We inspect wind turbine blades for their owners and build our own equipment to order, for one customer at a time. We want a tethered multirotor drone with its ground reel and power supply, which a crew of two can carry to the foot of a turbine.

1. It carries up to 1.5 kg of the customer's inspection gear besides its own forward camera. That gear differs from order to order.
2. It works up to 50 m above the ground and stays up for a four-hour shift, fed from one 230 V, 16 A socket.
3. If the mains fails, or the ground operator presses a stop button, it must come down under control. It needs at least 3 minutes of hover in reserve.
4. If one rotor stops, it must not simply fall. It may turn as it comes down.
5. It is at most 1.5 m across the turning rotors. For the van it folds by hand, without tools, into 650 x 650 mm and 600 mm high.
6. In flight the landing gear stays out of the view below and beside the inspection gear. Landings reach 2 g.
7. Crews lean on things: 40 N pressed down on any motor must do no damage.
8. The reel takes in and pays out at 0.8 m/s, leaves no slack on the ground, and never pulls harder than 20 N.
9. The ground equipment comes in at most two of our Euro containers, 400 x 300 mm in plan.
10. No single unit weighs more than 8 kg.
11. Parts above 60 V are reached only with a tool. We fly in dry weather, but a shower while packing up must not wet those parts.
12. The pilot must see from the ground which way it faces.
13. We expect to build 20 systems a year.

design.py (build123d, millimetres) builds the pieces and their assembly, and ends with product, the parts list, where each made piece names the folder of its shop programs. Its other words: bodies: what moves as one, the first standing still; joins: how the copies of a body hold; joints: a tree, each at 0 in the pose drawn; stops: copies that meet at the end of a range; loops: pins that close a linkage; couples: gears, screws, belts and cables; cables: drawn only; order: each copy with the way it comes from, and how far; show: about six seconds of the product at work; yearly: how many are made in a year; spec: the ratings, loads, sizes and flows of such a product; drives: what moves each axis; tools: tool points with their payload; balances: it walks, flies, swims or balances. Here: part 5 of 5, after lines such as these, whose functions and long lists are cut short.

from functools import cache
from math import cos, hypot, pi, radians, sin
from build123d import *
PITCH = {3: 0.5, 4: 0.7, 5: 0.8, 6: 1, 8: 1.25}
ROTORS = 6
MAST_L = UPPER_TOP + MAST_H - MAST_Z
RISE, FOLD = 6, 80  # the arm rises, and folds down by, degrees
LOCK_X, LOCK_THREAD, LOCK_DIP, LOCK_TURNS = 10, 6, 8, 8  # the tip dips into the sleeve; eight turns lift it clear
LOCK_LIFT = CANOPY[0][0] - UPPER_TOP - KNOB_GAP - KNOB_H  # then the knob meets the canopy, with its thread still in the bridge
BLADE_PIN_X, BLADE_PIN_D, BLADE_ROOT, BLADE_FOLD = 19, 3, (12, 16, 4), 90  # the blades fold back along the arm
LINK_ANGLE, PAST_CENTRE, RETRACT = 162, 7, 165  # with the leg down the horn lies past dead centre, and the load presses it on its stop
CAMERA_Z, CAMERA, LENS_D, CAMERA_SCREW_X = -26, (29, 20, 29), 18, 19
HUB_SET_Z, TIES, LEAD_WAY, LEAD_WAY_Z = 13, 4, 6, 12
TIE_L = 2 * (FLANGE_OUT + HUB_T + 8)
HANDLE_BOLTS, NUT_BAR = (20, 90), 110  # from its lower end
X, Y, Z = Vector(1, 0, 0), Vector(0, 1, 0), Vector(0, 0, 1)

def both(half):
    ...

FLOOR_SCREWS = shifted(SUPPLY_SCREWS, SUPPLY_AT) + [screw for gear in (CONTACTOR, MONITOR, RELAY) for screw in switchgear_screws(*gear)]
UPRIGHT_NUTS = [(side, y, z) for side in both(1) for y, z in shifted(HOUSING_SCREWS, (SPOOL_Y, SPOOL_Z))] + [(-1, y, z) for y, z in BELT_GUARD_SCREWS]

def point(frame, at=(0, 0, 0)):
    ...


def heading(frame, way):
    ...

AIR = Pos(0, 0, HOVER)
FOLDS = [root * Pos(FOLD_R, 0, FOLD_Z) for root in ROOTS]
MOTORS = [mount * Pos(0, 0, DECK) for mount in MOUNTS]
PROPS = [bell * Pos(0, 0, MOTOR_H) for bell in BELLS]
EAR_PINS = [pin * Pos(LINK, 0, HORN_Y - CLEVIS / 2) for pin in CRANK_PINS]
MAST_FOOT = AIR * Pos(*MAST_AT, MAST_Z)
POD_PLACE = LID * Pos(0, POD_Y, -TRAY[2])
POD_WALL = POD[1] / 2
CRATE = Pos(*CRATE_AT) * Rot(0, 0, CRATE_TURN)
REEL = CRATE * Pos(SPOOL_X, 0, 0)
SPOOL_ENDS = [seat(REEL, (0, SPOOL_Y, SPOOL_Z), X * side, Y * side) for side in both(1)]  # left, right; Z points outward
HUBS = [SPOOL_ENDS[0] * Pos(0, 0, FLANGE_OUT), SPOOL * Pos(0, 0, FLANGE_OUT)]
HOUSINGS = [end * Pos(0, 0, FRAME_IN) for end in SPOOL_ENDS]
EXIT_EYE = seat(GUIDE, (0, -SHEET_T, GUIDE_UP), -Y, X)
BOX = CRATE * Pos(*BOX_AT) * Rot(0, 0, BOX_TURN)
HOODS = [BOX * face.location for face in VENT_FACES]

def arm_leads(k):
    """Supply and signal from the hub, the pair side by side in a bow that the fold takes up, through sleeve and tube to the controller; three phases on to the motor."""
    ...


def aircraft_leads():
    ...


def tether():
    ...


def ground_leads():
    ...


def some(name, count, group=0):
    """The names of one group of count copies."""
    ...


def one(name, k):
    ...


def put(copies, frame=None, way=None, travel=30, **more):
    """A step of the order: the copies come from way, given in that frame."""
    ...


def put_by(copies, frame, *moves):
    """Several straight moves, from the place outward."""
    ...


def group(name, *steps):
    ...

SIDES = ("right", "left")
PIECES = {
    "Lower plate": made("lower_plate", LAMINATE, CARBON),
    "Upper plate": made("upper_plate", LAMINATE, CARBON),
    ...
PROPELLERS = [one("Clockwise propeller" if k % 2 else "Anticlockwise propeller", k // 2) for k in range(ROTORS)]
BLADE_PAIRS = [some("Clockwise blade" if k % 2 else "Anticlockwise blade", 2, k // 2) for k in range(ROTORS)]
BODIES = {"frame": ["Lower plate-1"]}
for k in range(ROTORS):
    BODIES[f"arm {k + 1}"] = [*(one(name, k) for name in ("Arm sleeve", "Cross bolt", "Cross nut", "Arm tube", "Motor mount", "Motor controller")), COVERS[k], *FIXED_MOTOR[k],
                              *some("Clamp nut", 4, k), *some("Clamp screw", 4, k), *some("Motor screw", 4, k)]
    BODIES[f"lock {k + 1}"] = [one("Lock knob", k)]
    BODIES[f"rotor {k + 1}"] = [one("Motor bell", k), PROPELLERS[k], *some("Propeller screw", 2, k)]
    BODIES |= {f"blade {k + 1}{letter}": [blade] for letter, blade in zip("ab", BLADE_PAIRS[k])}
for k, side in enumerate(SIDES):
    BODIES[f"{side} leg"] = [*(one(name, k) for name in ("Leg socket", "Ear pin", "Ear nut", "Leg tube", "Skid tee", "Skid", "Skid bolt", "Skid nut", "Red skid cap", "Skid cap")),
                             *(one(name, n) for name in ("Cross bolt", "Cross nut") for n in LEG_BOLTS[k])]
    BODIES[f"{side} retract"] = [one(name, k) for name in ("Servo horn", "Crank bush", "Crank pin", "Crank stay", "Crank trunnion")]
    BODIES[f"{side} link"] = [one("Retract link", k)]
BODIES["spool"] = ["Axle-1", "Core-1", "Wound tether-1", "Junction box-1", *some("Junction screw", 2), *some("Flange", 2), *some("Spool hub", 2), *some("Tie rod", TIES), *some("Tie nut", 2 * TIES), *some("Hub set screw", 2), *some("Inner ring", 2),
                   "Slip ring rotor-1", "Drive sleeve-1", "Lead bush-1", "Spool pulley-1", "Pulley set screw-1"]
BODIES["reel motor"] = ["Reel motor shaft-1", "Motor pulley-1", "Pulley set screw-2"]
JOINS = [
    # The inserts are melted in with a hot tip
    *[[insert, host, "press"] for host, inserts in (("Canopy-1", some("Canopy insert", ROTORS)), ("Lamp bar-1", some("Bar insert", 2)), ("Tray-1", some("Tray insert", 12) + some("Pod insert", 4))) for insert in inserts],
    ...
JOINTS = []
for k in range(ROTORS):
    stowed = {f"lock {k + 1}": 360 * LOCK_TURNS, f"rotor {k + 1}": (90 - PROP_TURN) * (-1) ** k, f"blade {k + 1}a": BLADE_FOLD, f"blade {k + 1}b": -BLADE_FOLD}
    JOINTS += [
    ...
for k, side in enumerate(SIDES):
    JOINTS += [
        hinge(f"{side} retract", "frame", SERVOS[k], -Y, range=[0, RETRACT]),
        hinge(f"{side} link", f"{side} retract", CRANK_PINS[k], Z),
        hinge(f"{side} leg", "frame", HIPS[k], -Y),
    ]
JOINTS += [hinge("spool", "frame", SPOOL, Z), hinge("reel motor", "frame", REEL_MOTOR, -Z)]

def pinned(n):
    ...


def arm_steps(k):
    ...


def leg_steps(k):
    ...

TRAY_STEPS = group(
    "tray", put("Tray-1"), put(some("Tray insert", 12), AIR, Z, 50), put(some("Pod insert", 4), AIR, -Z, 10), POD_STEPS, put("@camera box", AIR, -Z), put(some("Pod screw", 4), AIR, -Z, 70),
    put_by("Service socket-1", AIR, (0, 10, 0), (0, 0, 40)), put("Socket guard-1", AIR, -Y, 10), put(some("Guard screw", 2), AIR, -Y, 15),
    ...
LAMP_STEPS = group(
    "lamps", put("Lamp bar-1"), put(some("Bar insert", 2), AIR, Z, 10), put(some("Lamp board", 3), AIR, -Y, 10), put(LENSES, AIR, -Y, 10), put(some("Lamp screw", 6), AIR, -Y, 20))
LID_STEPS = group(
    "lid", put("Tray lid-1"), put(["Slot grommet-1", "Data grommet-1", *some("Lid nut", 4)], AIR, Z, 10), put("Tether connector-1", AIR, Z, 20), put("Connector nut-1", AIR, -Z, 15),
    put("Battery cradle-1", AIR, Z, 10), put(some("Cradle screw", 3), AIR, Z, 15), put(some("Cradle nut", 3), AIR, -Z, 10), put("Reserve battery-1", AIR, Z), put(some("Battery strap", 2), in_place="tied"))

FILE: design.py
AIRCRAFT_STEPS = [
    put("Lower plate-1"), put(some("Hub spacer", ROTORS), AIR, Z, 10), put(some("Arm bracket", ROTORS), AIR, Z, 20), put(some("Lower screw", 4 * ROTORS), AIR, -Z, 12),
    put(some("Board spacer", 3), AIR, Z, 10), put("Distribution board-1", AIR, Z, 10), put(some("Board screw", 3), AIR, -Z, 20), put(some("Board nut", 3), AIR, Z, 10),
    *[step for k in range(ROTORS) for step in (arm_steps(k), put(f"@arm {k + 1}", FOLDS[k], X, 40), *pinned(k))],
    *[step for k in range(2) for step in (leg_steps(k), put(f"@leg {k + 1}", AIR, -Z))], put(some("Web screw", 8), AIR, Z, 12),
    LAMP_STEPS, put("@lamps", AIR, -Z), put(some("Bar screw", 2), AIR, Z, 12), put(some("Hanger", 4), AIR, -Z), put(some("Hanger screw", 4), AIR, Z, 15),
    group("mast", put("Mast-1"), put("Antenna-1", AIR, Z), put("Mast nut-1", AIR, -Z, 20)), put("@mast", AIR, Z, 20), put("Mast nut-2", AIR, -Z, 12),
    group("top", put("Upper plate-1"), put("Compass stand-1", AIR, Z, 10), put(some("Stand screw", 2), AIR, -Z, 12), put(some("Damping pad", 4), AIR, Z, 10),
          put(["Autopilot-1", "Satellite receiver-1", "Radio-1", "Retract regulator-1"], AIR, Z)),
    put("@top", AIR, Z, 120), put(some("Upper screw", 4 * ROTORS), AIR, Z, 12), put(some("Lock ring", ROTORS), AIR, Z, 10), put(some("Lock knob", ROTORS), AIR, Z, 20),
    group("canopy", put("Canopy-1"), put(some("Canopy insert", ROTORS), AIR, -Z, 15), put(some("Canopy standoff", ROTORS), AIR, -Z, 15)), put("@canopy", AIR, Z, 80), put(some("Post screw", ROTORS), AIR, -Z, 65),
    LID_STEPS, put("@lid", AIR, -Z, 60), put(some("Hanger screw", 4, 1), AIR, -Z, 15), TRAY_STEPS, put("@tray", AIR, -Z), put(some("Lid screw", 4), AIR, -Z, 55),
    put(["Battery plug-1", "Battery fuse-1"], AIR, -Y),
    *[step for k in range(ROTORS) for step in (put([PROPELLERS[k], *BLADE_PAIRS[k]], PROPS[k], Z, 10), put(some("Propeller screw", 2, k), PROPS[k], Z, 15))],
]
SPOOL_STEPS = group(
    "spool", put("Core-1"), *[step for k in range(2) for step in (put(one("Flange", k), SPOOL_ENDS[k], Z, 10), put(one("Spool hub", k), SPOOL_ENDS[k], Z, 10))],
    put(some("Tie rod", TIES), REEL, -X, TIE_L), *[put(some("Tie nut", TIES, k), SPOOL_ENDS[k], Z, 12) for k in range(2)],
    put("Junction box-1", REEL, X, 10), put(some("Junction screw", 2), REEL, X, 20), put("Wound tether-1", in_place="wound"))
REEL_STEPS = group(
    "reel", put("Reel frame-1"), put(some("Clinch nut", 4), REEL, Z, 10),
    *[put([one("Upright nut", k) for k, nut in enumerate(UPRIGHT_NUTS) if nut[0] == side], REEL, X * -side, 10) for side in both(1)],
    put("Earth stud-1", REEL, -X, 15), put("Earth lug-1", REEL, X, 12), put("Earth nut-1", REEL, X, 12),
    put_by(["Reel motor case-1", "Reel motor shaft-1"], REEL, (40, 0, 0), (0, 0, 100)), put(some("Reel motor screw", 4), REEL, -X, 12),
    SPOOL_STEPS, put("@spool", REEL, Z, 150), put("Axle-1", REEL, -X, 210),
    *[step for k in range(2) for step in (group(f"bearing {k + 1}", put(one("Bearing housing", k)), put([one("Inner ring", k), one("Outer ring", k)], HOUSINGS[k], -Z, 10)), put(f"@bearing {k + 1}", HOUSINGS[k], Z, 40))],
    put(some("Housing screw", 3), REEL, -X, 12), put("Lead bush-1", HUBS[1], Y, 12), put("Drive sleeve-1", REEL, X, 15), put(["Slip ring case-1", "Slip ring rotor-1"], REEL, X, 20), put(some("Slip ring screw", 3), REEL, X), put(some("Hub set screw", 2), REEL, -Y, 15),
    put(["Spool pulley-1", "Motor pulley-1"], REEL, -X), put(some("Pulley set screw", 2), REEL, -Y, 15),
    put("Belt-1", in_place="wound"),  # the endless belt is slipped over the pulleys, and tensioned by the motor's slots
    put("Belt guard-1", REEL, Z, 170), put(some("Belt guard screw", 2), REEL, -X, 40))
CRATE_STEPS = group(
    "crate", put("Crate-1"), put("Gland-1", CRATE, X, 20), put("Wall nut-1", CRATE, -X, 15), put("Grommet-1", CRATE, X, 10), put("Wall peg-1", CRATE, -X, 35), put("Peg nut-1", CRATE, X),
    REEL_STEPS, put("@reel", CRATE, Z, 230), put(some("Frame screw", 4), CRATE, -Z, 15),
    group("guide", put("Guide bracket-1"), put(some("Guide nut", 2), REEL, Z, 10), put("Exit eye-1", EXIT_EYE, Z, 10), put(some("Exit eye screw", 2), EXIT_EYE, Z, 15), put(some("Exit eye nut", 2), EXIT_EYE, -Z, 10)),
    put_by("@guide", CRATE, (0, 16, 0), (0, 0, 220)), put(some("Guide screw", 2), CRATE, -Z, 15), put_by("Handle saddle-1", CRATE, (0, 0, 6), (0, 67, 0), (0, 0, 220)),
    group("handle", put("Handle-1"), put("Nut bar-1", CRATE, -X, NUT_BAR + 5), put("Handle plug-1", CRATE, -X, 15)), put("@handle", CRATE, X, 200), put(some("Handle screw", 2), CRATE, -Z, 25))
BOX_STEPS = group(
    "box", put("Box-1"), put("Gland-2", BOX, -X, 20), put("Wall nut-2", BOX, X, 15), put([*some("Gland", 2, 1), "Cord gland-1", "Link connector-1"], BOX, -Y, 20), put(some("Wall nut", 6)[2:], BOX, Y, 15),
    put("Reel switch-1", BOX, -Y), put("Switch nut-1", BOX, Y),
    *[step for k in range(2) for step in (put(one("Vent hood", k), HOODS[k], Z), put(some("Hood screw", 4, k), HOODS[k], -Z, 15))],
    put(["Mains inlet-1", "Mains breaker-1"], BOX, Y, 65), put(some("Inlet screw", 4), BOX, Y, 15), put(some("Inlet nut", 4), BOX, -Y, 65),
    group("supply", put("Tether supply-1"), put(some("Supply standoff", 4), BOX, -Z, 10)), put("@supply", BOX, Z, 120),
    put(["Contactor-1", "Insulation monitor-1", "Reel relay-1"], BOX, Z, 120), put(some("Floor screw", len(FLOOR_SCREWS)), BOX, -Z, 12),
    put(some("Board standoff", 4), BOX, Z, 120), put(some("Standoff screw", 4), BOX, -Z, 12), put("Ground board-1", BOX, Z, 90), put(some("Board nut", 7)[3:], BOX, Z, 90),
    group("box lid", put("Box lid-1"), put("Pack cradle-1", BOX, Z, 15), put(some("Pack cradle screw", 4), BOX, -Z, 12)),
    put("@box lid", BOX, Z, 15), put(some("Box lid screw", 4), BOX, -Z, 40))
GROUND_STEPS = [
    CRATE_STEPS, put("@crate", CRATE, Z), BOX_STEPS, put("@box", BOX, Z), put(["Orange pack-1", "White pack-1", "Balance plug-1", "Pack fuse-1", *some("Pack plug", 2)], BOX, Z),
    put(some("Pack strap", 2), in_place="tied"),
    put(["Pendant-1", "Stop button-1", "Start button-1", "Warning lamp-1"], BOX, Z),
    group("controller", put("Reel controller-1"), put(some("Board foot", 4), BOX, -Z, 10)), put("@controller", BOX, Z),
]


def flying(turns, paid_out, gear, seconds):
    return {"move": {**{f"rotor {k + 1}": 360 * turns for k in range(ROTORS)}, "spool": paid_out, **{f"{side} retract": gear for side in SIDES}}, "light": True, "seconds": seconds, "steady": True}


product = {
    "name": "Tethered inspection hexacopter with ground reel",
    "yearly": 20,
    "balances": True,
    "pieces": PIECES,
    "bodies": BODIES,
    "joins": JOINS,
    "joints": JOINTS,
    "stops": [{"joint": f"arm {k + 1}", "at": at, "between": [one("Arm sleeve", k), one("Arm bracket", k)]} for k in range(ROTORS) for at in (0, FOLD)]
    + [{"joint": f"lock {k + 1}", "at": 360 * LOCK_LIFT / PITCH[LOCK_THREAD], "between": [one("Lock knob", k), "Canopy-1"]} for k in range(ROTORS)]
    + [{"joint": f"blade {k + 1}{letter}", "at": at, "between": [blade, PROPELLERS[k]]} for k in range(ROTORS) for letter, blade in zip("ab", BLADE_PAIRS[k]) for at in both(BLADE_FOLD)]
    + [{"joint": f"{side} retract", "at": 0, "between": [one("Servo horn", k), one("Leg bracket", k)]} for k, side in enumerate(SIDES)],
    "loops": [{"between": [f"{side} link", f"{side} leg"], "at": point(EAR_PINS[k]), "axis": heading(EAR_PINS[k], Z)} for k, side in enumerate(SIDES)],
    "couples": [{"follows": "reel motor", "drive": "spool", "between": ["Motor pulley-1", "Spool pulley-1"], "belt": "Belt-1"}],
    "drives": [
        *[{"joint": f"rotor {k + 1}", "by": [one("Motor stator", k), one("Motor bell", k)], "rated": 0.35, "peak": 0.55, "speed": 42000} for k in range(ROTORS)],
        *[{"joint": f"{side} retract", "by": [one("Servo case", k), one("Servo horn", k)], "rated": 1.2, "peak": 3.4, "speed": 60} for k, side in enumerate(SIDES)],
        {"joint": "spool", "by": ["Reel motor case-1", "Reel motor shaft-1"], "rated": 0.7, "peak": 0.72, "speed": 1200},  # the controller's bridge is limited to 1.7 A
    ],
    "tools": [{"on": "Camera box-1", "at": point(POD_PLACE, (0, POD_WALL, CAMERA_Z)), "payload_kg": 1.5}],
    # Supply rails
    #   230 V, 7 A in hover, 13 A at most: inlet -> switch with residual-current breaker -> contactor -> tether supply. The pendant's start button pulls the contactor in, its holding
    #     contact keeps it in, and the stop button or the insulation monitor drops it; releasing the stop button starts nothing.
    #     Protective earth: inlet -> supply's case -> leading pin of the reel's plug -> stud on the reel frame, and the slip ring's third ring -> spool.
    #   380 V, 4 A in hover, 7 A with the modules at their current limit (the supply gives 7.9): supply -> ground board, 8 A fuse -> the reel's plug -> slip ring -> junction box ->
    #     tether (2.8 ohms cold, 3.4 warm) -> connector -> converter board. The bleeder and the pendant's warning lamp hang on the supply's side of the fuse: under 60 V in 4.2 s.
    #   28 V, 49 A in hover at 9.2 kg, 100 A at full thrust: four fused modules give 71 A, and 82 A at their limit. Only beyond that, or without the tether, does the bus fall to the
    #     reserve battery, which joins through plug, fuse, shunt and ideal diode and hovers it for 4 minutes. A 0.25 A charger, which reads the pack's thermistor, keeps it at 24.5 V.
    #     Bus volts, reserve volts and reserve current go to the autopilot. With the bus under 26 V for 3 s it lands and disarms, or disarms at once on the ground: so the stop
    #     button brings the rotors to rest without dropping the aircraft, and the pilot's transmitter can cut them at any time.
    #     Converter board -> two pairs of leads -> distribution board; each fan and the service socket have a fuse of their own.
    #     Each rotor: XT30 on the distribution board -> 14 AWG pair in the arm, 19 A on the reserve -> 40 A controller -> three phases, 23 A at peak torque. Its signal comes from the autopilot.
    #     On that board the 28 V outlets for computer and retracts are JST VH, the autopilot's is JST XH and the lamps' are JST PH, so that no lead fits on the wrong voltage or fuse.
    #     Computer: fused on the distribution board; it feeds and reads camera and range sensor, lights the recording lamp from a current-limited output, and talks to the autopilot.
    #   7.4 V 8 A: fuse on the distribution board -> retract regulator -> the autopilot's servo rail -> both retract servos, 3.5 A each when stalled.
    #   5 V 3 A: regulator on the distribution board -> the autopilot, which feeds receiver and radio; and through a 0.5 A fuse -> three lamps.
    #   26 V 1.7 A: two packs in series -> fuse -> reel relay -> reel controller -> reel motor and its encoder. The relay's coil is fed from the packs through
    #     the reel's own switch, so the reel works on without mains and after the stop button, until the aircraft is down. Unpowered, the controller's relay shorts the motor, which brakes the spool.
    #     The controller reads the motor's current and holds it at the trimmer's tension; its bridge is limited to 1.7 A. It reads its supply too, and brakes over 31 V.
    # A lead with several cores is drawn as one cable
    "cables": [*tether(), *(cable for k in range(ROTORS) for cable in arm_leads(k)), *aircraft_leads(), *ground_leads()],
    "order": AIRCRAFT_STEPS + GROUND_STEPS,
    "show": [flying(4, 180, 0, 1), flying(12, 720, RETRACT, 2), flying(16, 720, RETRACT, 1), flying(24, 0, 0, 2)],
    "spec": {
        "grams": 18600,  # estimated: aircraft 6.4 kg, crate and reel 6, box, pendant and packs 6.2
        "volts": 230,
        "watts": 3000,
        "loads": [
            {"on": "Motor bell-1", "newtons": 25, "way": heading(MOTORS[0], Z)},  # full thrust
            {"on": "Skid tee-1", "newtons": 90, "way": [0, 0, 1]},  # landing at 2 g
            {"on": "Motor mount-2", "newtons": 42, "way": [0, 0, -1]},  # a hand that leans on an arm until the aircraft tips
            {"on": "Mast-1", "newtons": 50, "way": [0, 1, 0], "at": point(MAST_FOOT, (0, 0, MAST_L))},  # a knock
            {"on": "Tether eye-1", "newtons": 30, "way": [0, 0, -1]},  # the hanging tether and the reel's pull
            {"on": "Handle-1", "newtons": 60, "way": [0, 0, 1]},
        ],
    },
}
